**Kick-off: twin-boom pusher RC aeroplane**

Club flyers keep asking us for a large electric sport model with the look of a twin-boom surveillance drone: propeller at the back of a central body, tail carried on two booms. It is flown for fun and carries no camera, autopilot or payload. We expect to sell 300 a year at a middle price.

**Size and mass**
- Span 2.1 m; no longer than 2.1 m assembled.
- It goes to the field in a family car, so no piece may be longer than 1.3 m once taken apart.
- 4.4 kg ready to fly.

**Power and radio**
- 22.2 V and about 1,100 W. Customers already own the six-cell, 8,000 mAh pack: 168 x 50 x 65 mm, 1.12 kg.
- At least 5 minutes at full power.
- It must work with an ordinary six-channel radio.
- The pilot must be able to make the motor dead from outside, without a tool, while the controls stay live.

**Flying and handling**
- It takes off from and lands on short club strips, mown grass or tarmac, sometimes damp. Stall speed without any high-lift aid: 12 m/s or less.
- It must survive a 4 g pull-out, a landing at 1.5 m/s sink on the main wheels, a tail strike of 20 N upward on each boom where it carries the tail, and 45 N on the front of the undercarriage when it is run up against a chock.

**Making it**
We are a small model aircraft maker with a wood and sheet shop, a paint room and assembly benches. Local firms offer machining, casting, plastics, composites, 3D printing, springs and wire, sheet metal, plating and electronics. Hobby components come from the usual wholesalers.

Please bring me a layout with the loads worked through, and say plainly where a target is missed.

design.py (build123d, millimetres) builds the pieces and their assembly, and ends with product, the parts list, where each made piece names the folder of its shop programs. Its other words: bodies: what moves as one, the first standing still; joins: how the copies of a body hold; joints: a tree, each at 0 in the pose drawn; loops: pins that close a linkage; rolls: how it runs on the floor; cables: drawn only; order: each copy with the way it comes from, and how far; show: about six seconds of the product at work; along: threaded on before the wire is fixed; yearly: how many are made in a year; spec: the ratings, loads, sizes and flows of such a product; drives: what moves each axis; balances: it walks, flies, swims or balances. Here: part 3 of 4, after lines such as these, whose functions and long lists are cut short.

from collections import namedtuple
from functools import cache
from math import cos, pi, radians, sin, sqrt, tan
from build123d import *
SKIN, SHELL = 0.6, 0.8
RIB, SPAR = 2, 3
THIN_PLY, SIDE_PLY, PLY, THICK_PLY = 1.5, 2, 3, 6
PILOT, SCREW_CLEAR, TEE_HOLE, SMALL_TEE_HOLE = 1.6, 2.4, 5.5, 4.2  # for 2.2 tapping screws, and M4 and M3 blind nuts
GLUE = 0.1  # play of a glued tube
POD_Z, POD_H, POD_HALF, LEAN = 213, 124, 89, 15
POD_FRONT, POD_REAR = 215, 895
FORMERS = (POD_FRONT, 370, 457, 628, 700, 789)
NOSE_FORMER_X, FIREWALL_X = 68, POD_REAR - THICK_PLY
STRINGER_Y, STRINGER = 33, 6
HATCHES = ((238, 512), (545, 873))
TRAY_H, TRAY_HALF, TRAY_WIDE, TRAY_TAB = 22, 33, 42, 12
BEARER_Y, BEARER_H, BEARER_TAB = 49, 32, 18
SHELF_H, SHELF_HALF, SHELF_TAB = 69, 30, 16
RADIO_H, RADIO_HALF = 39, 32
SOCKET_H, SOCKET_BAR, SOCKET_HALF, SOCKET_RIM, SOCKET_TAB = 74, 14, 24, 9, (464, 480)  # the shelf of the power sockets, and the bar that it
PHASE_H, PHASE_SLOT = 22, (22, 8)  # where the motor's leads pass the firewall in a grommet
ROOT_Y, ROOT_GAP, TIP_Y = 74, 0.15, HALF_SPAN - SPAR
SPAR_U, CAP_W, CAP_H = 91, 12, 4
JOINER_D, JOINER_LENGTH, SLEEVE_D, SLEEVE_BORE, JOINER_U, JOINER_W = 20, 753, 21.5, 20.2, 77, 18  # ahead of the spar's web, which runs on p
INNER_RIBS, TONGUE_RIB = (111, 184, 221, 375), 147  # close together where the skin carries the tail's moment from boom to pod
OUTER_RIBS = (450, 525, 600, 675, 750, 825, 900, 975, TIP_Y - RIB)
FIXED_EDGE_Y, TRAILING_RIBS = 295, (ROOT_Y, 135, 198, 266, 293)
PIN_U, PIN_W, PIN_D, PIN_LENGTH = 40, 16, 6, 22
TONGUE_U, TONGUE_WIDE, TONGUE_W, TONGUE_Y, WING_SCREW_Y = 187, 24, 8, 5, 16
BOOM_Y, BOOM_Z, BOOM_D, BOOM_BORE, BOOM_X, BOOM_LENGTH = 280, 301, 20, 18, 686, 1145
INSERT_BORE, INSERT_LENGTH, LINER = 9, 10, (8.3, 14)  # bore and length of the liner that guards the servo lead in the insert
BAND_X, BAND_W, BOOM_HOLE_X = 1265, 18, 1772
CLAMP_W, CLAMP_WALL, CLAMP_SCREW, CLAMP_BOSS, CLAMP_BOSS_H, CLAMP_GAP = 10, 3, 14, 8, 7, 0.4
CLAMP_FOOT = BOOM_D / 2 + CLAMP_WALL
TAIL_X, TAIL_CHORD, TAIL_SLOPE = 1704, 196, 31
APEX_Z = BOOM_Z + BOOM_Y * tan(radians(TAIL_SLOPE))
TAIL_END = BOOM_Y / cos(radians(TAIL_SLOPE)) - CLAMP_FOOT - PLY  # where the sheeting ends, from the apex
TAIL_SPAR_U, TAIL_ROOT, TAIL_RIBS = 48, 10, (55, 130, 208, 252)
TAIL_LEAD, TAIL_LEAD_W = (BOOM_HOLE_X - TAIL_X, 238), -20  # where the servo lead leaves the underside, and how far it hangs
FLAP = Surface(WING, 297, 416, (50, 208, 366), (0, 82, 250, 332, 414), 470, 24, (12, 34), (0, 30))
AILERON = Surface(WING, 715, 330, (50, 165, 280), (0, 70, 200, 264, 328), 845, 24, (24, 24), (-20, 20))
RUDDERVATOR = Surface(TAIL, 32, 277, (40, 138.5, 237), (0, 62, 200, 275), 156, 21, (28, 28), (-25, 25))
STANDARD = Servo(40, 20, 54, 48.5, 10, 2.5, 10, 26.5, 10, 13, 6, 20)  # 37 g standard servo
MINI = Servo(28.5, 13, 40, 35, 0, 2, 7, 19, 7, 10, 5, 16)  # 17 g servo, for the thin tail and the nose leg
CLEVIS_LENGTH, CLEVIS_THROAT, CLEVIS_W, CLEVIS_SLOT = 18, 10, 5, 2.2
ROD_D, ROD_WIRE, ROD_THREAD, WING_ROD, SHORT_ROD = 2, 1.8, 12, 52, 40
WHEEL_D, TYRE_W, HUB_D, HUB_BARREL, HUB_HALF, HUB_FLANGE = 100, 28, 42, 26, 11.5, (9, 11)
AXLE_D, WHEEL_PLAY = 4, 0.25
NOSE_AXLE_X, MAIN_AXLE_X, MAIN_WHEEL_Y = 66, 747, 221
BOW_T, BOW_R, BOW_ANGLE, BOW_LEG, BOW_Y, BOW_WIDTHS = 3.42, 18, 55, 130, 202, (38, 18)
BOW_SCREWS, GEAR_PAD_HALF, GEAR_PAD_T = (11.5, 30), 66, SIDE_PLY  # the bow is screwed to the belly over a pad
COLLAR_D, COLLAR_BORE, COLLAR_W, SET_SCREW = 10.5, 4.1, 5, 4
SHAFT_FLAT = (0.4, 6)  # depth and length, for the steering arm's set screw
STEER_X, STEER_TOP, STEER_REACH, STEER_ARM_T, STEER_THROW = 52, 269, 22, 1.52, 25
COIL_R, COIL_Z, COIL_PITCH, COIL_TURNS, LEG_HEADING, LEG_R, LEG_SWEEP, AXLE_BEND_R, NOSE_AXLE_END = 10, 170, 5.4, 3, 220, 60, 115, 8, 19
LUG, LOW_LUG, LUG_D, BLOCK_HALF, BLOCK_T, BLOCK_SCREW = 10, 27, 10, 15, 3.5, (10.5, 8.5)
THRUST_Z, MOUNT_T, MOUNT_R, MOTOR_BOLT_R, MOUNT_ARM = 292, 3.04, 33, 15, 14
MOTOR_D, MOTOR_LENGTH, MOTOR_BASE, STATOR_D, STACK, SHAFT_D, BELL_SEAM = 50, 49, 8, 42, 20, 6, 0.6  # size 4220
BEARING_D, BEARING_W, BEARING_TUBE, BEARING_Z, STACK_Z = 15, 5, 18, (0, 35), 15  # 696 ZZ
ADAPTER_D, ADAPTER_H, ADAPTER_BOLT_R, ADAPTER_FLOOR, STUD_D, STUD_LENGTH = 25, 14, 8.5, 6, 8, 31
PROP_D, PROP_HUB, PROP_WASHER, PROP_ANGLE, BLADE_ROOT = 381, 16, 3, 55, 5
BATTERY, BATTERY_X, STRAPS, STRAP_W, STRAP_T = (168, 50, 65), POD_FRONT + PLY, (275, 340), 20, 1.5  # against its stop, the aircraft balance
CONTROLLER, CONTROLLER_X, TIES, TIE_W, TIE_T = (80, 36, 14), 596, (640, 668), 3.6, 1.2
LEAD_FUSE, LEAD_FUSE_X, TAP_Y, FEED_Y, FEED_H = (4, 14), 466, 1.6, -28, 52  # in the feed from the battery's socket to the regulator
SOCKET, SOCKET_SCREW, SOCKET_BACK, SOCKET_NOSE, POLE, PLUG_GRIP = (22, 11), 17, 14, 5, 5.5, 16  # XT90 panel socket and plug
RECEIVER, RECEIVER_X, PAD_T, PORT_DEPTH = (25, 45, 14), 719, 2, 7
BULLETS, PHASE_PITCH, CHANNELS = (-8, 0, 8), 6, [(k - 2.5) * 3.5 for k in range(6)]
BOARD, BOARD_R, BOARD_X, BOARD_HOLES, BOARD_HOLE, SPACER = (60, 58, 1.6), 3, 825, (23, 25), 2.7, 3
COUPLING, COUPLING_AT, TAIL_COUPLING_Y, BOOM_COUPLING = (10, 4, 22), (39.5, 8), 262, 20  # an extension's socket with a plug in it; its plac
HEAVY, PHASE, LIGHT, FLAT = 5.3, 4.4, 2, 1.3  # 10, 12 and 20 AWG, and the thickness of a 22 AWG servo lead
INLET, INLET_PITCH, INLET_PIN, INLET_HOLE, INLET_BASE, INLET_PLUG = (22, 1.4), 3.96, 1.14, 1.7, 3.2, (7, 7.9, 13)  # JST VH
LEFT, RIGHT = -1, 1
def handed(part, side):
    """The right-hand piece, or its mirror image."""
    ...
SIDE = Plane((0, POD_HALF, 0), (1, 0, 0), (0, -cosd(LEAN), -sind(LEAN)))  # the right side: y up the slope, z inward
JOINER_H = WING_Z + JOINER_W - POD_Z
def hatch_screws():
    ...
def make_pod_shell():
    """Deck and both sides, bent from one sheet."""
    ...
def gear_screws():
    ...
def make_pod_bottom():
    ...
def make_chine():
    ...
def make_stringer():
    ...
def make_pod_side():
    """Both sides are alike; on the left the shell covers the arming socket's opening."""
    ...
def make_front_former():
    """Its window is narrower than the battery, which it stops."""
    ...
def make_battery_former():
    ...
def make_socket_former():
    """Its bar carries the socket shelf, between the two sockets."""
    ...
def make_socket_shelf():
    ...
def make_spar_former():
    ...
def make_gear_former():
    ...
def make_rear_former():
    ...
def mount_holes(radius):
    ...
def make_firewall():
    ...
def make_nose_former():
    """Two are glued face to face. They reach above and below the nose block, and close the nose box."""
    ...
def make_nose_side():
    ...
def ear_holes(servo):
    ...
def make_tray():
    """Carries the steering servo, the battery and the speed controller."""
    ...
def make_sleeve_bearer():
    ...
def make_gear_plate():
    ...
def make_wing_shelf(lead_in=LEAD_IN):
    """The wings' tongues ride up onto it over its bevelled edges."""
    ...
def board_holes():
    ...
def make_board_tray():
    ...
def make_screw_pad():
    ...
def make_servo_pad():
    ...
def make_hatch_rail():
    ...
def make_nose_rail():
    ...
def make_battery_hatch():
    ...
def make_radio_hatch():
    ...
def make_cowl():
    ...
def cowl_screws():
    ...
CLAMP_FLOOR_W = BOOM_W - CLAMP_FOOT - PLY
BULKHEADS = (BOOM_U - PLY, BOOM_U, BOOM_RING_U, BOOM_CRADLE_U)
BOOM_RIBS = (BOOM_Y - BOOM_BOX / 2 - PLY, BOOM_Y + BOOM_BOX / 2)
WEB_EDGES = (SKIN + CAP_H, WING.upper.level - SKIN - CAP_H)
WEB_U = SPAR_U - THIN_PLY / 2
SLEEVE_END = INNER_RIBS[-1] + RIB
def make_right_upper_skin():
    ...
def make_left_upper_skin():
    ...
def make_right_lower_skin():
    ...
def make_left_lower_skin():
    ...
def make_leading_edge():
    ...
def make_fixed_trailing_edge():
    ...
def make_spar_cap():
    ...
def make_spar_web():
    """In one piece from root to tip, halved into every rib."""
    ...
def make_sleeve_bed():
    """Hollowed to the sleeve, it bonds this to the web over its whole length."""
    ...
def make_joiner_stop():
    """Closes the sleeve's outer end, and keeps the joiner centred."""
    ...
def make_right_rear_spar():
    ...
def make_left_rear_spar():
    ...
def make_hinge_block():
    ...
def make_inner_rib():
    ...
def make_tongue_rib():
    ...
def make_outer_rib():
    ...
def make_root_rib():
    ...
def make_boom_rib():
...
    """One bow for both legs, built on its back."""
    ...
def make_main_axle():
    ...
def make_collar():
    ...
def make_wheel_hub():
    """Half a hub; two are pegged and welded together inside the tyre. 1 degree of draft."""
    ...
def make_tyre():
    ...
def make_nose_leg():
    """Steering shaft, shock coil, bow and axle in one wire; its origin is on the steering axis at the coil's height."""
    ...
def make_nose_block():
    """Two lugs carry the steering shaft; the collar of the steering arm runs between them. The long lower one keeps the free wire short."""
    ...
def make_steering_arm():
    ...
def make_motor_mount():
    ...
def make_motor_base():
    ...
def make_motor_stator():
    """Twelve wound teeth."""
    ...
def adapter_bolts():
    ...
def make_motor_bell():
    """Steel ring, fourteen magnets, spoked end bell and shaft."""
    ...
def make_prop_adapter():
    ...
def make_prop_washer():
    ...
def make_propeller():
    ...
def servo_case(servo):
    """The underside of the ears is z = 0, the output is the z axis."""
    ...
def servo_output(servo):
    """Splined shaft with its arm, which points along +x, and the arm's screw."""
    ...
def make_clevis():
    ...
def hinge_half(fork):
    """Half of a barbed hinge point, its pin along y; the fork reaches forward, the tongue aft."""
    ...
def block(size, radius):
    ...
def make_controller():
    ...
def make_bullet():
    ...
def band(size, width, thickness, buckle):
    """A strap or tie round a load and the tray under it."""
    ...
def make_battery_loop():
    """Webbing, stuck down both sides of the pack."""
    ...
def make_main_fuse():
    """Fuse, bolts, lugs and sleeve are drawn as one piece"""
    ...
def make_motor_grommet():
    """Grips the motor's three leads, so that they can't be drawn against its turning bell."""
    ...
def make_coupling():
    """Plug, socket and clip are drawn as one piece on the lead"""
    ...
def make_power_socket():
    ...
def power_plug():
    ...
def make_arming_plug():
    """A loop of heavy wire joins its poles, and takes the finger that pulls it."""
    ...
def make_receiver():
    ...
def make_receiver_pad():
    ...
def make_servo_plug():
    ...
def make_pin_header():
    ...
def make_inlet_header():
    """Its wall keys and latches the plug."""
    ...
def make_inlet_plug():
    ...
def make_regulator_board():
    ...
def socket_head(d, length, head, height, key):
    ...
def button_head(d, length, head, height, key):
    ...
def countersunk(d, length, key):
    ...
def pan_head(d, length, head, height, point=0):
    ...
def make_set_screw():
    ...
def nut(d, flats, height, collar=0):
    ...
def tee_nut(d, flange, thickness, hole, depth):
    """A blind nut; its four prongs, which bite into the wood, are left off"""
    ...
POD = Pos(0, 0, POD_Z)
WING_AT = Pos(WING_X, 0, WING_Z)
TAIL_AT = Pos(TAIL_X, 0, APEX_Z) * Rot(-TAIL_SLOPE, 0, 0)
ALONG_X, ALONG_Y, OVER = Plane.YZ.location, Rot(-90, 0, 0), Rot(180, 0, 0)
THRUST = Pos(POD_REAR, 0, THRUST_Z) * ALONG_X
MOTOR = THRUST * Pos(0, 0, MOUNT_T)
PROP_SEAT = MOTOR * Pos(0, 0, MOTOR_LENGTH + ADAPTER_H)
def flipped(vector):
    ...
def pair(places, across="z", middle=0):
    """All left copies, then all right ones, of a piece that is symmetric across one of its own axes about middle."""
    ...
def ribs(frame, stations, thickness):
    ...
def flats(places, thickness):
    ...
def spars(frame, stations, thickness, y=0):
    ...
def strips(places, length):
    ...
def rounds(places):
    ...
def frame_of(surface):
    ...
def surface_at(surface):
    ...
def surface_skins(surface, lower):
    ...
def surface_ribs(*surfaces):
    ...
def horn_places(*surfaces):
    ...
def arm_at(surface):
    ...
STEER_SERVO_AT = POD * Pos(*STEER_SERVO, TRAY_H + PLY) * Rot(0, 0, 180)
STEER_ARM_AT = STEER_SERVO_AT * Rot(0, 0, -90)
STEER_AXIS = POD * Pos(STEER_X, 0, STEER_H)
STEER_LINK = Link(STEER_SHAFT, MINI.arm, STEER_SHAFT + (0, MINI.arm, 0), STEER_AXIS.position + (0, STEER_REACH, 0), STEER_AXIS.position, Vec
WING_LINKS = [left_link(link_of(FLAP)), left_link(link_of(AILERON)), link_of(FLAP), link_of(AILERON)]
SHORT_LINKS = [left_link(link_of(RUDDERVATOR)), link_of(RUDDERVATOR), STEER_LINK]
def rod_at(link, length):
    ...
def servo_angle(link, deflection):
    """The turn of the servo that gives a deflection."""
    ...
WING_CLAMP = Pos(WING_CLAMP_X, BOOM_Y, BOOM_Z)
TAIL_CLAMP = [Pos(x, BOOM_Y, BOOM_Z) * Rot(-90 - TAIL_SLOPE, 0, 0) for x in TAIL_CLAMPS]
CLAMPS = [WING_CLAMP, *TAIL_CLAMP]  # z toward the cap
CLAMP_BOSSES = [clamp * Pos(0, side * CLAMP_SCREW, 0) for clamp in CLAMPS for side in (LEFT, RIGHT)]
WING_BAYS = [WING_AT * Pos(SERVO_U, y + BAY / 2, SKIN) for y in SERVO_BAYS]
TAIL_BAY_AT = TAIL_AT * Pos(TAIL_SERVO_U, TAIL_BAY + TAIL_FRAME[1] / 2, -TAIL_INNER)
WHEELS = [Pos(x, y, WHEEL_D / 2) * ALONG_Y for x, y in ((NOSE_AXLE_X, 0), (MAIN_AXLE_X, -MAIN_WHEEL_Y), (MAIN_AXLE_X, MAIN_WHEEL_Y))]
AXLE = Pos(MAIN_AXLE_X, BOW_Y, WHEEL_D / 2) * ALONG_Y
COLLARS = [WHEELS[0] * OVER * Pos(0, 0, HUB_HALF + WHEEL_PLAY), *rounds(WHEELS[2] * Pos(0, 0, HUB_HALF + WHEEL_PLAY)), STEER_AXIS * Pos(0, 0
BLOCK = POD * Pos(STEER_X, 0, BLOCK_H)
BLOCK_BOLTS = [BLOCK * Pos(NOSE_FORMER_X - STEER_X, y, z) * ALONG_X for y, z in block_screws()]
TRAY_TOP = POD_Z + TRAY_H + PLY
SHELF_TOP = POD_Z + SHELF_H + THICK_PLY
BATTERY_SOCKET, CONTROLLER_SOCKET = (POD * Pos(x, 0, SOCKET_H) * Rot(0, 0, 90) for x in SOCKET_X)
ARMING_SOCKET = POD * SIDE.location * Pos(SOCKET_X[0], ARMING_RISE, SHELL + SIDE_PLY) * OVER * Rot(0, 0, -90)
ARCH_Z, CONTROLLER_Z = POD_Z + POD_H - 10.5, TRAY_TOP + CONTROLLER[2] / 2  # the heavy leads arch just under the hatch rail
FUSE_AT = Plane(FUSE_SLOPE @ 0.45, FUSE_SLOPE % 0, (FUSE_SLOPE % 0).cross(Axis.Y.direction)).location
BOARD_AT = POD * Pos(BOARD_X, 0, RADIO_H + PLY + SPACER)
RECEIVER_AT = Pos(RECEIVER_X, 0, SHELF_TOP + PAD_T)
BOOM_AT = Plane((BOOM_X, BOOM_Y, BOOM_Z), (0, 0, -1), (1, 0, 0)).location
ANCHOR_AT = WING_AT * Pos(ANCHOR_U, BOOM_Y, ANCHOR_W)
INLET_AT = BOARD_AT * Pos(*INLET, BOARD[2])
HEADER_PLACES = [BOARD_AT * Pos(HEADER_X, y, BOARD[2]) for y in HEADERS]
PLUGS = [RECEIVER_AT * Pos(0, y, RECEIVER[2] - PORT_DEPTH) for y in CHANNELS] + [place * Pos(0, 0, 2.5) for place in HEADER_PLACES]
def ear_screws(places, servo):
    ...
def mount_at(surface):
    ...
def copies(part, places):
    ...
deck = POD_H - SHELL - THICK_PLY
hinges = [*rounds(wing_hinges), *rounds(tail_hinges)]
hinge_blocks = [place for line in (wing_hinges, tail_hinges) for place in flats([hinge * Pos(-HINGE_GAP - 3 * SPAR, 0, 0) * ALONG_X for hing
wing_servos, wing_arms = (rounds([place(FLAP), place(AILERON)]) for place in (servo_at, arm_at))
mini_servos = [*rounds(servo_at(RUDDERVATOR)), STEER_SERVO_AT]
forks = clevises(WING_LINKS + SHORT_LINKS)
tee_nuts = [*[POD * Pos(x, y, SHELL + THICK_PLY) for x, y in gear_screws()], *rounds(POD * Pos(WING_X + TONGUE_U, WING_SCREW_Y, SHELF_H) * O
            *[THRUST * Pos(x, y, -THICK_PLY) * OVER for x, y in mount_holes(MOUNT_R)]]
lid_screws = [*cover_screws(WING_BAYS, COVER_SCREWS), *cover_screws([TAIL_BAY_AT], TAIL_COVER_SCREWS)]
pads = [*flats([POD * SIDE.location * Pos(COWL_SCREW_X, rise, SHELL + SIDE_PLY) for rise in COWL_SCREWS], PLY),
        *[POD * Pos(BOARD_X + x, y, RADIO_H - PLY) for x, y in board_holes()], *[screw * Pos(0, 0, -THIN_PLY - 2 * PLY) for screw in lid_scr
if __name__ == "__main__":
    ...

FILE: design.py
    couplings = [*rounds([bay * Plane((*COUPLING_AT, PLY + COUPLING[0] / 2), (0, 0, 1), (0, -1, 0)).location for bay in WING_BAYS]), *rounds(TAIL_AT * Pos(TAIL_LEAD[0], TAIL_COUPLING_Y, TAIL_LEAD_W) * ALONG_Y),
                 *rounds(BOOM_AT * Pos(0, 0, BOOM_COUPLING))]
    socket_screws = [socket * Pos(side * SOCKET_SCREW, 0, wall) for socket, wall in ((BATTERY_SOCKET, PLY), (CONTROLLER_SOCKET, PLY), (ARMING_SOCKET, SHELL + SIDE_PLY)) for side in (LEFT, RIGHT)]
    saddle_nuts = [*rounds(WING_CLAMP * OVER * Pos(0, 0, CLAMP_FOOT + PLY)), *rounds([clamp * OVER * Pos(0, 0, CLAMP_FOOT + 2 * PLY) for clamp in TAIL_CLAMP])]
    assembly = Compound(children=[
        POD * make_pod_shell(),  # Pod shell-1
        POD * make_pod_bottom(),  # Pod bottom-1
        *copies(make_chine(), pair(POD * Pos(POD_FRONT, 0, 0), "x", (POD_REAR - POD_FRONT) / 2)),  # Chine
        *copies(make_stringer(), rounds(POD * Pos(POD_FRONT, STRINGER_Y + STRINGER / 2, POD_H - SHELL - STRINGER / 2))),  # Stringer
        *copies(make_pod_side(), flats(POD * SIDE.location * Pos(0, 0, SHELL), SIDE_PLY)),  # Pod side
        *copies(make_nose_former(), [POD * Pos(x, 0, 0) * ALONG_X for x in (NOSE_FORMER_X, NOSE_FORMER_X + PLY)]),  # Nose former
        POD * Pos(FORMERS[0], 0, 0) * ALONG_X * make_front_former(),  # Front former-1
        POD * Pos(FORMERS[1], 0, 0) * ALONG_X * make_battery_former(),  # Battery former-1
        POD * Pos(FORMERS[2], 0, 0) * ALONG_X * make_socket_former(),  # Socket former-1
        POD * Pos(FORMERS[3], 0, 0) * ALONG_X * make_spar_former(),  # Spar former-1
        POD * Pos(FORMERS[4], 0, 0) * ALONG_X * make_gear_former(),  # Gear former-1
        POD * Pos(FORMERS[5], 0, 0) * ALONG_X * make_rear_former(),  # Rear former-1
        POD * Pos(FIREWALL_X, 0, 0) * ALONG_X * make_firewall(),  # Firewall-1
        *copies(make_nose_side(), ribs(POD, [TRAY_HALF], PLY)),  # Nose side
        POD * Pos(0, 0, TRAY_H) * make_tray(),  # Tray-1
        *copies(make_sleeve_bearer(), ribs(POD * Pos(0, 0, JOINER_H), [BEARER_Y], PLY)),  # Sleeve bearer
        POD * Pos(0, 0, SHELL) * make_gear_plate(),  # Gear plate-1
        POD * Pos(0, 0, SHELF_H) * make_wing_shelf(),  # Wing shelf-1
        POD * Pos(0, 0, SOCKET_H) * make_socket_shelf(),  # Socket shelf-1
        POD * Pos(0, 0, RADIO_H) * make_board_tray(),  # Board tray-1
        *copies(make_screw_pad(), pads),  # Screw pad
        *copies(make_servo_pad(), [STEER_SERVO_AT * Pos(x, y, -2 * PLY) for x, y in ear_holes(MINI)]),  # Servo pad
        POD * Pos(hatch_screws()[0][0], 0, deck) * make_nose_rail(),  # Nose rail-1
        *copies(make_hatch_rail(), [POD * Pos(x, 0, deck) for x, _ in hatch_screws()[2::2]]),  # Hatch rail
        POD * Pos(HATCHES[0][0], 0, POD_H) * make_battery_hatch(),  # Battery hatch-1
        POD * Pos(HATCHES[1][0], 0, POD_H) * make_radio_hatch(),  # Radio hatch-1
        POD * make_cowl(),  # Cowl-1
        WING_AT * Pos(JOINER_U, -BEARER_Y - 6, JOINER_W) * ALONG_Y * tube(SLEEVE_D, SLEEVE_BORE, 2 * BEARER_Y + 12),  # Pod sleeve-1
        WING_AT * Pos(JOINER_U, -JOINER_LENGTH / 2, JOINER_W) * ALONG_Y * make_joiner(),  # Joiner-1
        *copies(tee_nut(4, 15, 1.1, TEE_HOLE, 5), tee_nuts),  # Tee nut
        *copies(tee_nut(3, 11, 0.9, SMALL_TEE_HOLE, 4), [POD * Pos(x, y, deck) * OVER for x, y in hatch_screws()]),  # Hatch nut
        *copies(button_head(3, 10, 5.7, 1.65, 2), [POD * Pos(x, y, POD_H + THIN_PLY) for x, y in hatch_screws()]),  # Hatch screw
        WING_AT * make_left_upper_skin(),  # Left upper skin-1
        WING_AT * make_right_upper_skin(),  # Right upper skin-1
        WING_AT * make_left_lower_skin(),  # Left lower skin-1
        WING_AT * make_right_lower_skin(),  # Right lower skin-1
        rounds(WING_AT * Pos(0, ROOT_Y, 0) * Plane.XZ.location)[0] * make_left_root_cap(),  # Left root cap-1
        WING_AT * Pos(0, ROOT_Y, 0) * Plane.XZ.location * make_right_root_cap(),  # Right root cap-1
        *copies(make_leading_edge(), strips(WING_AT * Pos(0, ROOT_Y, 0), TIP_Y - ROOT_Y)),  # Leading edge
        *copies(make_fixed_trailing_edge(), strips(WING_AT * Pos(0, ROOT_Y, 0), FIXED_EDGE_Y - ROOT_Y)),  # Fixed trailing edge
        *copies(make_spar_cap(), strips([WING_AT * Pos(SPAR_U, ROOT_Y, w) for w in (SKIN, WEB_EDGES[1])], TIP_Y - ROOT_Y)),  # Spar cap
        *copies(make_spar_web(), spars(WING_AT, [WEB_U], THIN_PLY)),  # Spar web
        *copies(make_sleeve_bed(), strips(WING_AT * Pos(0, ROOT_Y, 0), SLEEVE_END - ROOT_Y)),  # Sleeve bed
        *copies(make_joiner_stop(), ribs(WING_AT * Pos(JOINER_U, 0, JOINER_W), [SLEEVE_END], THIN_PLY)),  # Joiner stop
        WING_AT * make_left_rear_spar(),  # Left rear spar-1
        WING_AT * make_right_rear_spar(),  # Right rear spar-1
        *copies(make_root_rib(), ribs(WING_AT, [ROOT_Y], PLY)),  # Root rib
        *copies(make_tongue_rib(), ribs(WING_AT, [TONGUE_RIB], RIB)),  # Tongue rib
        *copies(make_inner_rib(), ribs(WING_AT, INNER_RIBS, RIB)),  # Inner rib
        *copies(make_outer_rib(), ribs(WING_AT, OUTER_RIBS, RIB)),  # Outer rib
        *copies(make_boom_rib(), ribs(WING_AT, BOOM_RIBS, PLY)),  # Boom rib
        *copies(make_trailing_rib(), ribs(WING_AT, TRAILING_RIBS, RIB)),  # Trailing rib
        *copies(make_wing_tip(), ribs(WING_AT, [TIP_Y], SPAR)),  # Wing tip
        *copies(make_boom_stop(), spars(WING_AT, BULKHEADS[:1], PLY, BOOM_Y)),  # Boom stop
        *copies(make_boom_ring(), spars(WING_AT, BULKHEADS[1:3], PLY, BOOM_Y)),  # Boom ring
        *copies(make_boom_cradle(), spars(WING_AT, BULKHEADS[3:], PLY, BOOM_Y)),  # Boom cradle
        *copies(make_clamp_floor(), flats(WING_AT * Pos(0, BOOM_Y, CLAMP_FLOOR_W), PLY)),  # Clamp floor
        *copies(make_boom_anchor(), flats(ANCHOR_AT, THICK_PLY)),  # Boom anchor
        *copies(make_wing_tongue(), flats(WING_AT * Pos(TONGUE_U, 0, TONGUE_W), PLY)),  # Wing tongue
        *copies(make_wing_pin(), rounds(WING_AT * Pos(PIN_U, ROOT_Y + PLY - PIN_LENGTH, PIN_W) * ALONG_Y)),  # Wing pin
        *copies(tube(SLEEVE_D, SLEEVE_BORE, SLEEVE_END - ROOT_Y + 4), rounds(WING_AT * Pos(JOINER_U, ROOT_Y - 4, JOINER_W) * ALONG_Y)),  # Wing sleeve
        *copies(make_wing_servo_frame(), flats(WING_BAYS, PLY)),  # Wing servo frame
        *copies(make_wing_servo_cover(), flats([bay * Pos(0, 0, -THIN_PLY) for bay in WING_BAYS], THIN_PLY)),  # Wing servo cover
        *copies(make_wing_servo_mount(), flats([mount_at(FLAP), mount_at(AILERON)], THICK_PLY)),  # Wing servo mount
        *copies(make_hinge_block(), hinge_blocks),  # Hinge block
        *copies(make_flap_spar(), strips(surface_at(FLAP), FLAP.length)),  # Flap spar
        *copies(make_flap_edge(), strips(surface_at(FLAP), FLAP.length)),  # Flap edge
        *copies(make_flap_top(), surface_skins(FLAP, False)),  # Flap top
        *copies(make_flap_bottom(), surface_skins(FLAP, True)),  # Flap bottom
        *copies(make_aileron_spar(), strips(surface_at(AILERON), AILERON.length)),  # Aileron spar
        *copies(make_aileron_edge(), strips(surface_at(AILERON), AILERON.length)),  # Aileron edge
        *copies(make_aileron_top(), surface_skins(AILERON, False)),  # Aileron top
        *copies(make_aileron_bottom(), surface_skins(AILERON, True)),  # Aileron bottom
        *copies(make_aileron_rib(), surface_ribs(FLAP, AILERON)),  # Aileron rib
        *copies(make_wing_horn(), horn_places(FLAP, AILERON)),  # Wing horn
        rounds(TAIL_AT)[0] * make_left_tail_top(),  # Left tail top-1
        TAIL_AT * make_right_tail_top(),  # Right tail top-1
        rounds(TAIL_AT)[0] * make_left_tail_bottom(),  # Left tail bottom-1
        TAIL_AT * make_right_tail_bottom(),  # Right tail bottom-1
        rounds(TAIL_AT)[0] * make_left_tail_nose(),  # Left tail nose-1
        TAIL_AT * make_right_tail_nose(),  # Right tail nose-1
        *copies(make_tail_spar(), spars(TAIL_AT, [TAIL_SPAR_U], SPAR)),  # Tail spar
        rounds(TAIL_AT)[0] * make_left_tail_rear_spar(),  # Left tail rear spar-1
        TAIL_AT * make_right_tail_rear_spar(),  # Right tail rear spar-1
        *copies(make_tail_root_rib(), ribs(TAIL_AT, [TAIL_ROOT], PLY)),  # Tail root rib
        *copies(make_tail_rib(), ribs(TAIL_AT, TAIL_RIBS, RIB)),  # Tail rib
        *copies(make_tail_end_rib(), ribs(TAIL_AT, [TAIL_END - PLY], PLY)),  # Tail end rib
        *copies(make_tail_tip(), ribs(TAIL_AT, [TAIL_END], PLY)),  # Tail tip
        Pos(TAIL_X + TAIL_SPAR_U + SPAR, 0, APEX_Z) * ALONG_X * make_apex_brace(),  # Apex brace-1
        *copies(make_tail_servo_frame(), flats(TAIL_BAY_AT, PLY)),  # Tail servo frame
        *copies(make_tail_servo_cover(), flats(TAIL_BAY_AT * Pos(0, 0, -THIN_PLY), THIN_PLY)),  # Tail servo cover
        *copies(make_tail_servo_mount(), flats(mount_at(RUDDERVATOR), THICK_PLY)),  # Tail servo mount
        *copies(make_ruddervator_spar(), strips(surface_at(RUDDERVATOR), RUDDERVATOR.length)),  # Ruddervator spar
        *copies(make_ruddervator_edge(), strips(surface_at(RUDDERVATOR), RUDDERVATOR.length)),  # Ruddervator edge
        *copies(make_ruddervator_top(), surface_skins(RUDDERVATOR, False)),  # Ruddervator top
        *copies(make_ruddervator_bottom(), surface_skins(RUDDERVATOR, True)),  # Ruddervator bottom
        *copies(make_ruddervator_rib(), surface_ribs(RUDDERVATOR)),  # Ruddervator rib
        *copies(make_tail_horn(), horn_places(RUDDERVATOR)),  # Tail horn
        *copies(hinge_half(fork=True), [place * Rot(0, 0, 180) for place in hinges]),  # Hinge fork
        *copies(hinge_half(fork=False), hinges),  # Hinge tongue
        wing_servos[0] * servo_case(STANDARD),  # Reverse servo case-1
        wing_arms[0] * servo_output(STANDARD),  # Reverse servo output-1
        *copies(servo_case(STANDARD), wing_servos[1:]),  # Servo case
        *copies(servo_output(STANDARD), wing_arms[1:]),  # Servo output
        *copies(servo_case(MINI), mini_servos),  # Mini servo case
        *copies(servo_output(MINI), [*rounds(arm_at(RUDDERVATOR)), STEER_ARM_AT]),  # Mini servo output
        *copies(make_wing_pushrod(), [rod_at(link, WING_ROD) for link in WING_LINKS]),  # Wing pushrod
        *copies(make_short_pushrod(), [rod_at(link, SHORT_ROD) for link in SHORT_LINKS]),  # Short pushrod
        *copies(make_clevis(), forks),  # Clevis
        *copies(pan_head(2, 8, 4, 1.6), [fork * Pos(0, 0, CLEVIS_W / 2) for fork in forks]),  # Clevis pin
        *copies(nut(2, 4, 1.6, 0.6), [fork * OVER * Pos(0, 0, CLEVIS_W / 2) for fork in forks]),  # Pin nut
        *copies(nut(2, 4, 1.6), [fork * Pos(CLEVIS_LENGTH, 0, 0) * ALONG_X for fork in forks]),  # Clevis nut
        rounds(BOOM_AT)[0] * handed(make_boom(), LEFT),  # Left boom-1
        BOOM_AT * make_boom(),  # Right boom-1
        *copies(make_boom_insert(), rounds(BOOM_AT * Pos(0, 0, ANCHOR_Z - INSERT_LENGTH / 2))),  # Boom insert
        *copies(tube(INSERT_BORE - GLUE, *LINER), rounds(BOOM_AT * Pos(0, 0, ANCHOR_Z - LINER[1] / 2))),  # Insert liner
        *copies(tube(9, 3.2, 0.8), rounds(ANCHOR_AT * OVER)),  # Anchor washer

        *copies(socket_head(3, 12, 5.5, 3, 2.5), rounds(ANCHOR_AT * OVER * Pos(0, 0, 0.8))),  # Anchor screw
        *copies(make_grommet(), rounds(BOOM_AT * Pos(0, 0, LEAD_HOLE_Z) * Rot(0, 0, -TAIL_SLOPE))),  # Grommet
        *copies(tube(BOOM_D + 1.2, BOOM_D, BAND_W), rounds(Pos(BAND_X - BAND_W / 2, BOOM_Y, BOOM_Z) * ALONG_X)),  # Boom band
        *copies(make_boom_plug(), rounds(Pos(BOOM_X + BOOM_LENGTH, BOOM_Y, BOOM_Z) * ALONG_X)),  # Boom plug
        *copies(make_clamp_cap(), rounds(CLAMPS)),  # Clamp cap
        *copies(make_clamp_saddle(), rounds([clamp * OVER for clamp in CLAMPS])),  # Clamp saddle
        *copies(socket_head(3, 14, 5.5, 3, 2.5), rounds([boss * Pos(0, 0, CLAMP_GAP + CLAMP_BOSS_H) for boss in CLAMP_BOSSES])),  # Clamp screw
        *copies(countersunk(3, 8, 2), rounds(WING_CLAMP * Pos(0, 0, -SUNK))),  # Wing saddle screw
        *copies(countersunk(3, 12, 2), rounds([clamp * Pos(0, 0, -SUNK) for clamp in TAIL_CLAMP])),  # Tail saddle screw
        *copies(nut(3, 5.5, 2.4), saddle_nuts),  # Saddle nut
        POD * Pos(0, 0, -GEAR_PAD_T) * make_gear_pad(),  # Gear pad-1
        POD * Pos(MAIN_AXLE_X, 0, -GEAR_PAD_T) * OVER * make_main_gear(),  # Main gear-1
        *copies(make_main_axle(), rounds(AXLE)),  # Main axle
        *copies(nut(5, 8, 4.7, 1.5), rounds(AXLE * OVER * Pos(0, 0, BOW_T))),  # Axle nut
        *copies(make_tyre(), WHEELS),  # Tyre
        *copies(make_wheel_hub(), [wheel * turn for wheel in WHEELS for turn in (Pos(), OVER)]),  # Wheel hub
        *copies(make_collar(), COLLARS),  # Collar
        *copies(make_set_screw(), [collar * Pos(AXLE_D / 2 - flat + SET_SCREW, 0, COLLAR_W / 2) * ALONG_X for collar, flat in zip(COLLARS, (0, 0, 0, SHAFT_FLAT[0]))]),  # Set screw
        WHEELS[0] * Pos(0, 0, HUB_HALF + WHEEL_PLAY) * tube(9, 4.3, 0.8),  # Wheel washer-1
        Pos(STEER_X, 0, COIL_Z) * make_nose_leg(),  # Nose leg-1
        BLOCK * make_nose_block(),  # Nose block-1
        STEER_AXIS * Pos(0, 0, -STEER_ARM_T / 2) * Rot(0, 0, 90) * make_steering_arm(),  # Steering arm-1
        *copies(socket_head(3, 16, 5.5, 3, 2.5), [bolt * OVER * Pos(0, 0, BLOCK_T) for bolt in BLOCK_BOLTS]),  # Block screw
        *copies(nut(3, 5.5, 2.4, 1.6), [bolt * Pos(0, 0, THICK_PLY) for bolt in BLOCK_BOLTS]),  # Block nut
        *copies(socket_head(4, 12, 7, 4, 3), [*[POD * Pos(x, y, -GEAR_PAD_T - BOW_T) * OVER for x, y in gear_screws()], *[THRUST * Pos(x, y, MOUNT_T) for x, y in mount_holes(MOUNT_R)]]),  # Frame screw
        *copies(socket_head(4, 12, 7, 4, 3), rounds(WING_AT * Pos(TONGUE_U, WING_SCREW_Y, TONGUE_W + PLY + 0.8))),  # Wing screw
        *copies(tube(9, 4.3, 0.8), rounds(WING_AT * Pos(TONGUE_U, WING_SCREW_Y, TONGUE_W + PLY))),  # Wing washer
        THRUST * make_motor_mount(),  # Motor mount-1
        *copies(countersunk(4, 10, 2.5), [THRUST * Pos(x, y, 0.02) * OVER for x, y in mount_holes(MOTOR_BOLT_R)]),  # Motor screw
        MOTOR * make_motor_base(),  # Motor base-1
        MOTOR * make_motor_stator(),  # Motor stator-1
        MOTOR * make_motor_bell(),  # Motor bell-1
        *copies(tube(BEARING_D, 9, BEARING_W), [MOTOR * Pos(0, 0, z) for z in BEARING_Z]),  # Motor bearing outer
        *copies(tube(8.9, SHAFT_D, BEARING_W), [MOTOR * Pos(0, 0, z) for z in BEARING_Z]),  # Motor bearing inner
        MOTOR * Pos(0, 0, MOTOR_LENGTH) * make_prop_adapter(),  # Prop adapter-1
        *copies(socket_head(2.5, 12, 4.5, 2.5, 2), [MOTOR * Pos(x, y, MOTOR_LENGTH + ADAPTER_FLOOR) for x, y in adapter_bolts()]),  # Adapter screw
        PROP_SEAT * Pos(0, 0, PROP_HUB / 2) * Rot(0, 0, 90 + PROP_ANGLE) * make_propeller(),  # Propeller-1
        PROP_SEAT * Pos(0, 0, PROP_HUB) * make_prop_washer(),  # Prop washer-1
        PROP_SEAT * Pos(0, 0, PROP_HUB + PROP_WASHER) * nut(STUD_D, 13, 6.8, 2.4),  # Prop nut-1
        Pos(BATTERY_X, 0, TRAY_TOP) * block(BATTERY, 3),  # Battery-1
        *copies(band(BATTERY, STRAP_W, STRAP_T, 15), [Pos(x, 0, TRAY_TOP) for x in STRAPS]),  # Battery strap
        Pos(sum(STRAPS) / 2, 0, TRAY_TOP) * make_battery_loop(),  # Battery loop-1
        Pos(CONTROLLER_X, 0, TRAY_TOP) * make_controller(),  # Speed controller-1
        *copies(band(CONTROLLER, TIE_W, TIE_T, 3), [Pos(x, 0, TRAY_TOP) for x in TIES]),  # Cable tie
        *copies(make_bullet(), [Pos(CONTROLLER_X + CONTROLLER[0], y, CONTROLLER_Z) * ALONG_X for y in BULLETS]),  # Bullet plug
        FUSE_AT * make_main_fuse(),  # Main fuse-1
        POD * Pos(LEAD_FUSE_X, FEED_Y + TAP_Y, FEED_H - TAP_Y) * ALONG_X * tube(LEAD_FUSE[0], LIGHT, LEAD_FUSE[1]),  # Lead fuse-1
        POD * Pos(FIREWALL_X, 0, PHASE_H) * ALONG_X * make_motor_grommet(),  # Motor grommet-1
        *copies(make_coupling(), couplings),  # Lead coupling
        *copies(make_power_socket(), [BATTERY_SOCKET, ARMING_SOCKET]),  # Power socket
        CONTROLLER_SOCKET * make_power_socket(),  # Controller socket-1
        BATTERY_SOCKET * Pos(0, 0, SOCKET_NOSE) * power_plug(),  # Battery plug-1
        CONTROLLER_SOCKET * Pos(0, 0, SOCKET_NOSE) * power_plug(),  # Controller plug-1
        ARMING_SOCKET * Pos(0, 0, SOCKET_NOSE) * make_arming_plug(),  # Arming plug-1
        *copies(socket_head(3, 8, 5.5, 3, 2.5), socket_screws),  # Socket screw
        Pos(RECEIVER_X, 0, SHELF_TOP) * make_receiver_pad(),  # Receiver pad-1
        RECEIVER_AT * make_receiver(),  # Receiver-1
        BOARD_AT * make_regulator_board(),  # Regulator board-1
        *copies(tube(5, 2.7, SPACER), [BOARD_AT * Pos(x, y, -SPACER) for x, y in board_holes()]),  # Board spacer
        *copies(make_pin_header(), HEADER_PLACES),  # Pin header
        INLET_AT * make_inlet_header(),  # Inlet header-1
        INLET_AT * Pos(0, 0, INLET_BASE) * make_inlet_plug(),  # Inlet plug-1
        *copies(make_servo_plug(), PLUGS),  # Servo plug
        *copies(pan_head(2.2, 9.5, 4.2, 1.8, 1.8), [*ear_screws(wing_servos, STANDARD), *ear_screws(mini_servos, MINI)]),  # Servo screw
        *copies(pan_head(2.2, 13, 4.2, 1.8, 1.8), [BOARD_AT * Pos(x, y, BOARD[2]) for x, y in board_holes()]),  # Board screw
        *copies(pan_head(2.2, 9.5, 4.2, 1.8, 1.8), [POD * place for place in cowl_screws()]),  # Cowl screw
        *copies(pan_head(2.2, 9.5, 4.2, 1.8, 1.8), lid_screws),  # Cover screw
    ])

# ======== The product

GREY = "#a6b6ce paint"
BIRCH, CEDAR = "plywood", "cedar"
MADE = {
    (CEDAR, GREY): ["Chine", "Left root cap", "Right root cap", "Leading edge", "Wing tip", "Left rear spar", "Right rear spar", "Flap spar", "Aileron spar", "Left tail nose", "Right tail nose",
                    "Left tail rear spar", "Right tail rear spar", "Ruddervator spar", "Fixed trailing edge", "Flap edge", "Aileron edge", "Ruddervator edge", "Ruddervator rib"],
    (CEDAR, CEDAR): ["Sleeve bed", "Tongue rib", "Outer rib", "Trailing rib", "Hinge block", "Aileron rib", "Tail spar", "Tail rib"],
    (BIRCH, GREY): ["Pod shell", "Pod bottom", "Left upper skin", "Right upper skin", "Left lower skin", "Right lower skin", "Flap top", "Flap bottom", "Aileron top", "Aileron bottom", "Left tail top",
                    "Right tail top", "Left tail bottom", "Right tail bottom", "Ruddervator top", "Ruddervator bottom", "Firewall", "Battery hatch", "Radio hatch", "Wing servo cover", "Tail servo cover", "Tail tip", "Gear pad"],
    (BIRCH, BIRCH): ["Pod side", "Nose former", "Front former", "Battery former", "Socket former", "Spar former", "Gear former", "Rear former", "Nose side", "Tray", "Sleeve bearer", "Gear plate", "Wing shelf",
                     "Socket shelf", "Board tray", "Screw pad", "Servo pad", "Nose rail", "Hatch rail", "Spar web", "Joiner stop", "Root rib", "Inner rib", "Boom rib", "Boom stop", "Boom ring", "Boom cradle", "Boom anchor", "Clamp floor", "Wing tongue",
                     "Wing servo frame", "Wing servo mount", "Tail root rib", "Tail end rib", "Apex brace", "Tail servo frame", "Tail servo mount"],
    ("spruce", "spruce"): ["Stringer", "Spar cap"],
    ("beech", "beech"): ["Wing pin"],
    ("beech", "#a8823c paint"): ["Propeller"],
    ("ABS", GREY): ["Cowl"],
    ("phenolic laminate", "#d9dcc0 plastic"): ["Wing horn", "Tail horn"],
    ("PA6-GF30", "black plastic"): ["Clamp cap", "Clamp saddle"],
    ("PA6", "white plastic"): ["Wheel hub"],
    ("beech", "black paint"): ["Boom plug"],
    ("foam", "black rubber"): ["Tyre", "Receiver pad"],
    ("aluminium 7075-T6", "aluminium"): ["Main gear"],
    ("aluminium 6061-T6", "aluminium"): ["Motor mount", "Prop adapter", "Prop washer", "Boom insert", "Nose block"],
    ("steel C45", "zinc steel"): ["Main axle"],
    ("brass C360", "nickel"): ["Collar"],
    ("brass C260", "brass"): ["Steering arm"],
    ("spring steel", "blackened steel"): ["Nose leg"],
    ("stainless steel 304", "stainless steel"): ["Wing pushrod", "Short pushrod"],
    ("FR4", "green plastic"): ["Regulator board"],
}
STANDARD_PARTS = {  # set screws, and the screws of motor, mount, adapter, main gear, anchors and saddles, are fitted with thread locker, which is not drawn
    "Clevis pin": "ISO7045 M2x8", "Pin nut": "ISO10511 M2", "Clevis nut": "ISO4032 M2", "Clamp screw": "ISO4762 M3x14", "Wing saddle screw": "ISO10642 M3x8", "Tail saddle screw": "ISO10642 M3x12",
    "Saddle nut": "ISO4032 M3", "Axle nut": "ISO7040 M5", "Set screw": "ISO4026 M3x4", "Wheel washer": "ISO7089 M4", "Block screw": "ISO4762 M3x16", "Block nut": "ISO10511 M3", "Frame screw": "ISO4762 M4x12",
    "Wing screw": "ISO4762 M4x12", "Wing washer": "ISO7089 M4", "Motor screw": "ISO10642 M4x10", "Adapter screw": "ISO4762 M2.5x12", "Prop nut": "ISO7040 M8", "Socket screw": "ISO4762 M3x8",
    "Hatch screw": "ISO7380 M3x10", "Anchor screw": "ISO4762 M3x12",
    "Servo screw": "TAPPING 2.2x9.5", "Cowl screw": "TAPPING 2.2x9.5", "Cover screw": "TAPPING 2.2x9.5", "Board screw": "TAPPING 2.2x13",
}


def thread(male, d, pitch, start, end):
    return {"male": male, "d": d, "pitch": pitch, "from": list(start), "to": list(end)}


def unit(name, material, finish, grams, **more):
    return {"bought": name, "material": material, "finish": finish, "grams": grams, **more}


SERVO, MINI_SERVO = "hobby servo standard 37 g, 6 V, 0.4 N m, 1.2 A stalled", "hobby servo mini 17 g, metal gears, 6 V, 0.35 N m, 1.2 A stalled"
REVERSE_SERVO = "hobby servo standard 37 g, reverse rotation, 6 V, 0.4 N m, 1.2 A stalled"
SOCKET_NUTS = [thread(False, 3, 0.5, (side * SOCKET_SCREW, 0, 0), (side * SOCKET_SCREW, 0, -4)) for side in (LEFT, RIGHT)]
OUTRUNNER, HINGE_POINT = "brushless outrunner motor 4220, 410 KV, 22.2 V, 80 A peak, shaft 6", "hinge point 3 x 30, nylon with steel pin"
UNITS = {
    "Pod sleeve": unit("glass-fibre wing tube sleeve 21.5 x 20.2, 110 long", "glass fibre", "#c9c79a plastic", 9),
    "Wing sleeve": unit("glass-fibre wing tube sleeve 21.5 x 20.2, 307 long", "glass fibre", "#c9c79a plastic", 25),
    "Joiner": unit("carbon tube 20 x 18 x 753", "carbon fibre", "#202226 plastic", 69),
    "Left boom": unit("carbon tube 20 x 18 x 1145, drilled to order, left", "carbon fibre", "#202226 plastic", 106),
    "Right boom": unit("carbon tube 20 x 18 x 1145, drilled to order, right", "carbon fibre", "#202226 plastic", 106),
    "Anchor washer": unit("wide washer ISO 7093 M3, 9 x 3.2 x 0.8", "mild steel", "zinc steel", 0.35),
    "Grommet": unit("split grommet for a hole of 8.5 in a wall of 1, bore 5", "rubber", "black rubber", 0.2),
    "Boom band": unit("heat-shrink sleeve 20 x 18, lined with adhesive", "polyolefin", "black rubber", 0.7),
    "Tee nut": unit("blind nut M4 x 6 for plywood, steel", "mild steel", "zinc steel", 1.8, threads=[thread(False, 4, 0.7, (0, 0, -5), (0, 0, 1.1))]),
    "Hatch nut": unit("blind nut M3 x 5 for plywood, steel", "mild steel", "zinc steel", 0.8, threads=[thread(False, 3, 0.5, (0, 0, -4), (0, 0, 0.9))]),
    "Hinge fork": unit(HINGE_POINT, "PA6", "white plastic", 0.15),
    "Hinge tongue": unit(HINGE_POINT, "PA6", "white plastic", 0.1),
    "Servo case": unit(SERVO, "PA6-GF30", "black plastic", 35),
    "Servo output": unit(SERVO, "acetal", "white plastic", 2),
    "Reverse servo case": unit(REVERSE_SERVO, "PA6-GF30", "black plastic", 35),
    "Reverse servo output": unit(REVERSE_SERVO, "acetal", "white plastic", 2),
    "Mini servo case": unit(MINI_SERVO, "PA6-GF30", "black plastic", 15.5),
    "Mini servo output": unit(MINI_SERVO, "acetal", "white plastic", 1.5),
    "Clevis": unit("model clevis M2, steel", "steel", "zinc steel", 1, threads=[thread(False, 2, 0.4, (CLEVIS_THROAT, 0, 0), (CLEVIS_LENGTH, 0, 0))]),
    "Motor base": unit(OUTRUNNER, "aluminium", "aluminium", 32, threads=[thread(False, 4, 0.7, (x, y, 0), (x, y, MOTOR_BASE)) for x, y in mount_holes(MOTOR_BOLT_R)]),
    "Motor stator": unit(OUTRUNNER, "copper on silicon steel", "copper", 145),
    "Motor bell": unit(OUTRUNNER, "aluminium and steel", "chrome", 105, threads=[thread(False, 2.5, 0.45, (x, y, MOTOR_LENGTH), (x, y, MOTOR_LENGTH - 7)) for x, y in adapter_bolts()]),
    "Motor bearing outer": unit(OUTRUNNER, "bearing steel", "steel", 2.8),
    "Motor bearing inner": unit(OUTRUNNER, "bearing steel", "steel", 1.1),
    "Battery": unit("lithium polymer pack 6S, 22.2 V, 8000 mAh, with balance lead", "lithium polymer", "#2c56a8 plastic", 1120),  # charged outside the aircraft; the balance lead is not drawn
    "Battery strap": unit("hook-and-loop strap 20 x 300", "fabric", "black fabric", 4, flexible=True),
    "Battery loop": unit("self-adhesive pull loop, webbing 20 x 180", "fabric", "black fabric", 2, flexible=True),
    "Speed controller": unit("brushless speed controller 80 A, 6S, opto, with low-voltage and overcurrent protection", "aluminium and FR4", "#b02a22 plastic", 90),
    "Cable tie": unit("releasable cable tie 3.6 x 200, nylon, 80 N", "pa66", "white plastic", 0.7, flexible=True),
    "Motor grommet": unit("split oval grommet 22 x 8 for a wall of 6, three bores of 4.4", "rubber", "black rubber", 1),
    "Main fuse": unit("bolt-down fuse MIDI 100 A 32 V, between M5 ring lugs in an insulating sleeve, 72 long", "copper in nylon", "black plastic", 18),
    "Lead fuse": unit("wire-ended fuse 5 A 125 V, soldered into its lead and sleeved", "ceramic and polyolefin", "black rubber", 0.4),
    "Insert liner": unit("insulating sleeve 8.9 x 8.3, 14 long, PVC", "PVC", "black plastic", 0.15),
    "Lead coupling": unit("servo connectors JR, plug in socket with a safety clip, 3 A", "PA6", "black plastic", 1.2),
    "Bullet plug": unit("bullet plug 4 mm, 80 A, sleeved", "brass", "black rubber", 2),
    "Power socket": unit("panel connector XT90E-M, 90 A", "brass contacts in nylon", "yellow plastic", 10, threads=SOCKET_NUTS),
    "Controller socket": unit("panel connector XT90E-F, 90 A", "brass contacts in nylon", "yellow plastic", 10, threads=SOCKET_NUTS),  # of the other gender: the battery's plug can't enter it
    "Battery plug": unit("anti-spark plug XT90-S, 90 A", "brass contacts in nylon", "yellow plastic", 8),
    "Controller plug": unit("plug XT90H-M, 90 A", "brass contacts in nylon", "yellow plastic", 8),
    "Arming plug": unit("arming plug, anti-spark XT90-S with a loop of 10 AWG, 90 A", "brass contacts in nylon", "red plastic", 13),
    "Inlet header": unit("header JST B2P-VH, 2 pins at 3.96, 10 A", "brass and PA66", "white plastic", 0.4),
    "Inlet plug": unit("plug JST VHR-2N with crimped contacts, 10 A", "PA66", "white plastic", 0.7),
    "Receiver": unit("radio receiver 2.4 GHz, 6 channels, 6 V 0.3 W, with failsafe and built-in aerial", "ABS", "black plastic", 14),
    "Board spacer": unit("round spacer M2.5 x 3, bore 2.7, outside 5, nylon", "PA6", "white plastic", 0.05),
    "Pin header": unit("servo header, 3 pins at 2.54 mm, 3 A", "brass and PBT", "black plastic", 0.2),
    "Servo plug": unit("servo plug JR, 3 pins at 2.54, 3 A", "PA6", "black plastic", 0.5),
}
PLANNED_THREADS = {
    "Clamp saddle": [thread(False, 3, 0.5, (0, side * CLAMP_SCREW, CLAMP_GAP), (0, side * CLAMP_SCREW, CLAMP_GAP + CLAMP_BOSS_H)) for side in (LEFT, RIGHT)],
    "Boom insert": [thread(False, 3, 0.5, (BOOM_BORE / 2, 0, INSERT_LENGTH / 2), (INSERT_BORE / 2, 0, INSERT_LENGTH / 2))],
    "Wing pushrod": [thread(True, 2, 0.4, (0, 0, z), (0, 0, z + ROD_THREAD)) for z in (0, WING_ROD - ROD_THREAD)],
    "Short pushrod": [thread(True, 2, 0.4, (0, 0, z), (0, 0, z + ROD_THREAD)) for z in (0, SHORT_ROD - ROD_THREAD)],
}
pieces = {name: {"folder": name.lower().replace(" ", "_"), "material": material, "finish": finish} for (material, finish), names in MADE.items() for name in names}
pieces.update({name: {"bought": size} for name, size in STANDARD_PARTS.items()}, **UNITS)
for name, threads in PLANNED_THREADS.items():
    pieces[name]["threads"] = threads
pieces["Prop nut"]["finish"] = pieces["Hatch screw"]["finish"] = "zinc steel"


def named(piece, *numbers):
    return [f"{piece}-{n}" for n in numbers]


def series(piece, start, count):
    return named(piece, *range(start, start + count))


def on(side, piece, each=1, after=0):
    """The copies of a piece on one side."""
    return series(piece, after + 1 + each * (side == RIGHT), each)


def joined(kind, first, second):
    return [[a, b, kind] for a in first for b in second]


def matched(kind, first, second):
    return [[a, b, kind] for a, b in zip(first, second)]


def put(names, way, travel):
    return {"put": list(names), "from": [round(v, 5) for v in way], "travel": travel}


def guide(names, *moves):
    """Several straight moves, from the place outward."""
    return {"put": list(names), "path": [[round(v, 4) for v in move] for move in moves]}


def group(name, steps, way, travel):
    return [{"group": name, "steps": steps}, put([f"@{name}"], way, travel)]


def begin(names):
    return {"put": list(names)}


def hinge(name, parent, child, at, axis, limits=None, **more):
    return {"name": name, "type": "hinge", "on": parent, "moves": child, "at": list(at), "axis": list(axis), **({"range": list(limits)} if limits else {}), **more}


AFT, UP, ACROSS = Vector(1, 0, 0), Vector(0, 0, 1), Vector(0, 1, 0)
HAND = {LEFT: "Left", RIGHT: "Right"}
bodies, joins, joints, loops, drives, order = {"airframe": []}, [], [], [], [], []


def outward(frame, side):
    """Along the span and square to the top, for a wing or tail panel."""
    plane = Plane(frame)
    return (plane.y_dir, plane.z_dir) if side == RIGHT else (flipped(plane.y_dir), flipped(plane.z_dir))


def linkage(name, link, number, rod, servo, throw, torque, rod_way, nut_way=()):
    """A servo turns a surface, or the nose leg, through its arm, a rod with two clevises, and a horn."""
    case, output = servo
    ends = (2 * number - 1, 2 * number)
    forks, pins, nuts, locks = (named(piece, *ends) for piece in ("Clevis", "Clevis pin", "Pin nut", "Clevis nut"))
    bodies[f"{name} arm"], bodies[f"{name} rod"] = [output], [rod, *forks, *pins, *nuts, *locks]
    joints.append(hinge(f"{name} servo", "airframe", f"{name} arm", link.servo, link.axis, [servo_angle(link, angle) for angle in throw]))
    joints.append(hinge(f"{name} rod", f"{name} arm", f"{name} rod", link.pin, link.axis))
    loops.append({"between": [f"{name} rod", name], "at": list(link.eye), "axis": list(link.axis)})
    drives.append({"joint": f"{name} servo", "by": [case, output], "rated": round(torque / 3, 2), "peak": torque, "speed": 330})
    along = (link.eye - link.pin).normalized()
    steps = [begin([rod]), put(locks[:1], -along, 15), put(locks[1:], along, 15), put(forks[:1], -along, 15), put(forks[1:], along, 15)]
    return [{"group": f"{name} rod", "steps": steps}, guide([f"@{name} rod"], *rod_way), put(pins, link.axis, 10), guide(nuts, link.axis * -4, *nut_way)]


def control(surface, piece, side, ribs_, horn_, tongues, link):
    """A control surface is built on its lower skin, and pushed onto its hinges."""
    name, up = f"{HAND[side]} {piece}".lower(), outward(frame_of(surface), side)[1]
    spar, edge, top, bottom = (on(side, f"{piece} {part}") for part in ("spar", "edge", "top", "bottom"))
    bodies[name] = [*spar, *edge, *top, *bottom, *ribs_, horn_, *tongues]
    joins.extend([*joined("glue", top + bottom, spar + edge + ribs_), *joined("glue", spar, ribs_ + tongues), [horn_, ribs_[0], "glue"], [horn_, spar[0], "glue"]])
    joints.append(hinge(name, "airframe", name, link.pivot, link.axis, surface.throw))
    return group(name, [begin(bottom), put(spar + edge, up, 25), put(ribs_, up, 25), put([horn_], -up, 25), put(top, up, 20)], AFT, 25)


def servo_bay(name, cover, mount, servo, screws, lid_screws, span, up):
    joins.append([cover, mount, "glue"])
    steps = [begin([mount]), put(servo, -span, 45), put(screws, -span, 10), put([cover], -up, 25)]
    return [*group(f"{name} servo", steps, -up, 40), put(lid_screws, -up, 12)]


# ---- Pod
FRAMES = [f"{name} former-1" for name in ("Front", "Battery", "Socket", "Spar", "Gear", "Rear")] + ["Firewall-1"]
SIDES, CHINES, STRINGERS, NOSE_SIDES, BEARERS = (series(piece, 1, 2) for piece in ("Pod side", "Chine", "Stringer", "Nose side", "Sleeve bearer"))
RAILS, NOSE_FORMERS = ["Nose rail-1", *series("Hatch rail", 1, 3)], series("Nose former", 1, 2)
joins += joined("glue", FRAMES, [*SIDES, *CHINES, *STRINGERS, "Pod shell-1", "Pod bottom-1"])
joins += joined("glue", ["Pod shell-1"], SIDES + CHINES + STRINGERS + RAILS) + joined("glue", ["Pod bottom-1"], [*CHINES, "Gear plate-1", "Gear pad-1"]) + joined("glue", RAILS, STRINGERS) + matched("glue", SIDES, CHINES)
joins += joined("glue", NOSE_SIDES, [*NOSE_FORMERS, FRAMES[0], "Tray-1"]) + joined("glue", ["Tray-1"], [*NOSE_FORMERS, *FRAMES[:5]]) + joined("glue", BEARERS, [*FRAMES[3:5], "Pod sleeve-1"])
joins += joined("glue", ["Gear plate-1", "Wing shelf-1"], FRAMES[4:6]) + joined("glue", ["Board tray-1"], FRAMES[5:]) + joined("glue", ["Socket shelf-1"], [FRAMES[2], *SIDES]) + [[*NOSE_FORMERS, "glue"]]
joins += matched("glue", series("Tee nut", 1, 10), ["Gear plate-1"] * 4 + ["Wing shelf-1"] * 2 + ["Firewall-1"] * 4)
joins += matched("glue", series("Hatch nut", 1, 8), [rail_ for rail_ in RAILS for _ in (LEFT, RIGHT)])
SERVO_FRAMES = [*series("Wing servo frame", 1, 4), *series("Tail servo frame", 1, 2)]
joins += matched("glue", series("Screw pad", 1, 32), SIDES[:1] * 2 + SIDES[1:] * 2 + [piece for piece in ["Board tray-1", *SERVO_FRAMES] for _ in range(4)]) + joined("glue", series("Servo pad", 1, 2), ["Tray-1"])
nose_bearing = [begin(NOSE_FORMERS[:1]), put(NOSE_FORMERS[1:], AFT, 10), put(["Nose block-1"], -AFT, 20), put(series("Block screw", 1, 4), -AFT, 20), put(series("Block nut", 1, 4), AFT, 10)]
order += [begin(FRAMES[:1]), put(["Tray-1"], AFT, 160), put(series("Servo pad", 1, 2), -UP, 30), put(NOSE_SIDES, -AFT, 150), *group("nose bearing", nose_bearing, -AFT, 20), put(FRAMES[1:2], AFT, 340), put(FRAMES[2:3], AFT, 255),
          put(["Socket shelf-1"], AFT, 40), put(FRAMES[3:4], AFT, 85),
          *group("sleeve box", [begin(["Pod sleeve-1"]), put(BEARERS[:1], -ACROSS, 15), put(BEARERS[1:], ACROSS, 15)], AFT, 70), put(FRAMES[4:5], AFT, 15),
          *group("gear plate", [begin(["Gear plate-1"]), put(series("Tee nut", 1, 4), UP, 12)], AFT, 15), *group("wing shelf", [begin(["Wing shelf-1"]), put(series("Tee nut", 5, 2), -UP, 12)], AFT, 15),
          put(FRAMES[5:6], AFT, 15), put(["Board tray-1"], AFT, 15), put(series("Screw pad", 5, 4), -UP, 45), *group("firewall", [begin(["Firewall-1"]), put(series("Tee nut", 7, 4), -AFT, 12)], AFT, 20),
          *group("left side", [begin(SIDES[:1]), put(series("Screw pad", 1, 2), flipped(SIDE.z_dir), 10)], flipped(-SIDE.z_dir), 20),
          *group("right side", [begin(SIDES[1:]), put(series("Screw pad", 3, 2), SIDE.z_dir, 10)], -SIDE.z_dir, 20), put(CHINES[:1], (0, -1, -1), 20), put(CHINES[1:], (0, 1, -1), 20),
          put(STRINGERS, UP, 20), put(RAILS, UP, 20), put(series("Hatch nut", 1, 8), -UP, 6), put(["Pod shell-1"], UP, 130)]

# The power loom, three sockets and the regulator's feed, is soldered on the bench and fed in through the battery hatch.
# While the belly is still open, fingers hold the sockets for their screws and thread straps and ties, which then stay in the tray.
order += [guide(["Lead fuse-1"], AFT * -70, ACROSS * 20, UP * 90), guide(["Controller socket-1"], UP * -20, AFT * -68, UP * 100), guide(["Power socket-2"], SIDE.z_dir * 10, AFT * -30, UP * 10, ACROSS * -62, UP * 110),
          guide(["Power socket-1"], UP * -20, AFT * -30, UP * 100), put(series("Socket screw", 1, 4), UP, 60), put(series("Socket screw", 5, 2), -SIDE.z_dir, 12),
          {"put": [*series("Battery strap", 1, 2), *series("Cable tie", 1, 2)], "in_place": "threaded"}, put(["Pod bottom-1"], -UP, 20)]

# ---- Undercarriage
bodies["nose leg"] = ["Nose leg-1", "Steering arm-1", "Collar-1", "Collar-4", "Set screw-1", "Set screw-4", "Wheel washer-1"]
joins += [["Steering arm-1", "Collar-4", "solder"], ["Wheel washer-1", "Nose leg-1", "solder"]]  # soft solder, on a spot rubbed bright, keeps the wire's temper
joints.append(hinge("nose leg", "airframe", "nose leg", STEER_AXIS.position, UP, (-STEER_THROW, STEER_THROW)))
order += [put(["Gear pad-1"], -UP, 20), put(["Main gear-1"], -UP, 20), put(series("Frame screw", 1, 4), -UP, 16), put(["Main axle-1"], -ACROSS, 15), put(["Main axle-2"], ACROSS, 15), put(["Axle nut-1"], ACROSS, 12), put(["Axle nut-2"], -ACROSS, 12),
          *group("steering arm", [begin(["Steering arm-1"]), put(["Collar-4"], UP, 10)], -AFT, 20), put(["Nose leg-1"], -UP, 70), put(["Set screw-4"], -AFT, 6), put(["Wheel washer-1"], -ACROSS, 40)]
for k, (name, parent, way) in enumerate((("nose wheel", "nose leg", -ACROSS), ("left wheel", "airframe", -ACROSS), ("right wheel", "airframe", ACROSS)), 1):
    tyre, hubs = f"Tyre-{k}", series("Wheel hub", 2 * k - 1, 2)
    bodies[name] = [tyre, *hubs]
    joins += [[*hubs, "weld"], *joined("press", [tyre], hubs)]  # ultrasonic weld; the foam is stretched over the barrel
    joints.append(hinge(name, parent, name, WHEELS[k - 1].position, ACROSS))
    order += [*group(name, [begin([tyre]), put(hubs[:1], ACROSS, 20), put(hubs[1:], -ACROSS, 20)], way, 60), put([f"Collar-{k}"], way, 35), put([f"Set screw-{k}"], Plane(COLLARS[k - 1]).x_dir, 6)]
order += [put(["Mini servo case-3", "Mini servo output-3"], UP, 30), put(series("Servo screw", 21, 2), UP, 12),
          *linkage("nose leg", STEER_LINK, 7, "Short pushrod-3", ("Mini servo case-3", "Mini servo output-3"), (-STEER_THROW, STEER_THROW), 0.35, (ACROSS * 6, AFT * -80), (ACROSS * 6, UP * 100))]

# ---- Drive and radio
ROTOR, STATOR = ["Motor bell-1", *series("Motor bearing inner", 1, 2)], ["Motor base-1", "Motor stator-1", *series("Motor bearing outer", 1, 2)]
bodies["propeller"] = [*ROTOR, "Prop adapter-1", *series("Adapter screw", 1, 4), "Propeller-1", "Prop washer-1", "Prop nut-1"]
joints.append(hinge("propeller", "airframe", "propeller", PROP_SEAT.position, AFT))
TORQUE_CONSTANT = 60 / (2 * pi * 410)
drives.append({"joint": "propeller", "by": ["Motor stator-1", "Motor bell-1"], "rated": round(50 * TORQUE_CONSTANT, 2), "peak": round(80 * TORQUE_CONSTANT, 2), "speed": round(410 * 22.2 * 6)})
joins += joined("glue", ["Receiver pad-1"], ["Receiver-1", "Wing shelf-1"]) + joined("solder", ["Regulator board-1"], [*series("Pin header", 1, 6), "Inlet header-1"])
joins += joined("press", ["Receiver-1"], series("Servo plug", 1, 6)) + matched("press", series("Pin header", 1, 6), series("Servo plug", 7, 6)) + joined("press", ["Speed controller-1"], series("Bullet plug", 1, 3))
joins += matched("press", ["Battery plug-1", "Arming plug-1", "Controller plug-1", "Inlet plug-1"], [*series("Power socket", 1, 2), "Controller socket-1", "Inlet header-1"])
joins += [["Battery loop-1", "Battery-1", "glue"], *joined("tie", series("Battery strap", 1, 2), ["Battery-1", "Tray-1"]), *joined("tie", series("Cable tie", 1, 2), ["Speed controller-1", "Tray-1"])]
joins.append(["Motor grommet-1", "Firewall-1", "snap"])
# The controller is wired to its fuse and plug on the bench. They go in through the radio hatch, and come out that way again once they are unplugged.
order += [*group("motor", [begin(STATOR + ROTOR), put(["Motor mount-1"], -AFT, 10), put(series("Motor screw", 1, 4), -AFT, 14), put(["Prop adapter-1"], AFT, 10), put(series("Adapter screw", 1, 4), AFT, 20)], AFT, 20),
          put(series("Frame screw", 5, 4), AFT, 16), put(["Motor grommet-1"], AFT, 15), guide(["Speed controller-1"], AFT * -42, UP * 74, AFT * 14, UP * 30),
          guide(["Controller plug-1"], UP * 12, AFT * 110, UP * 60), guide(["Main fuse-1"], AFT * 55, UP * 100), guide(series("Bullet plug", 1, 3), AFT * 9, UP * 20, AFT * -5, UP * 90),
          put(["Receiver pad-1"], UP, 60), put(["Receiver-1"], UP, 60), put(series("Board spacer", 1, 4), UP, 90),
          {"group": "regulator", "steps": [begin(["Regulator board-1"]), put([*series("Pin header", 1, 6), "Inlet header-1"], UP, 8)]}, guide(["@regulator"], UP * 55, AFT * -2.5, UP * 40),
          put(series("Board screw", 1, 4), UP, 16), put(["Inlet plug-1"], UP, 90)]

# ---- Wings
WING_SERVOS = [("Reverse servo case-1", "Reverse servo output-1"), *zip(series("Servo case", 1, 3), series("Servo output", 1, 3))]
order.append(put(["Joiner-1"], ACROSS, 550))
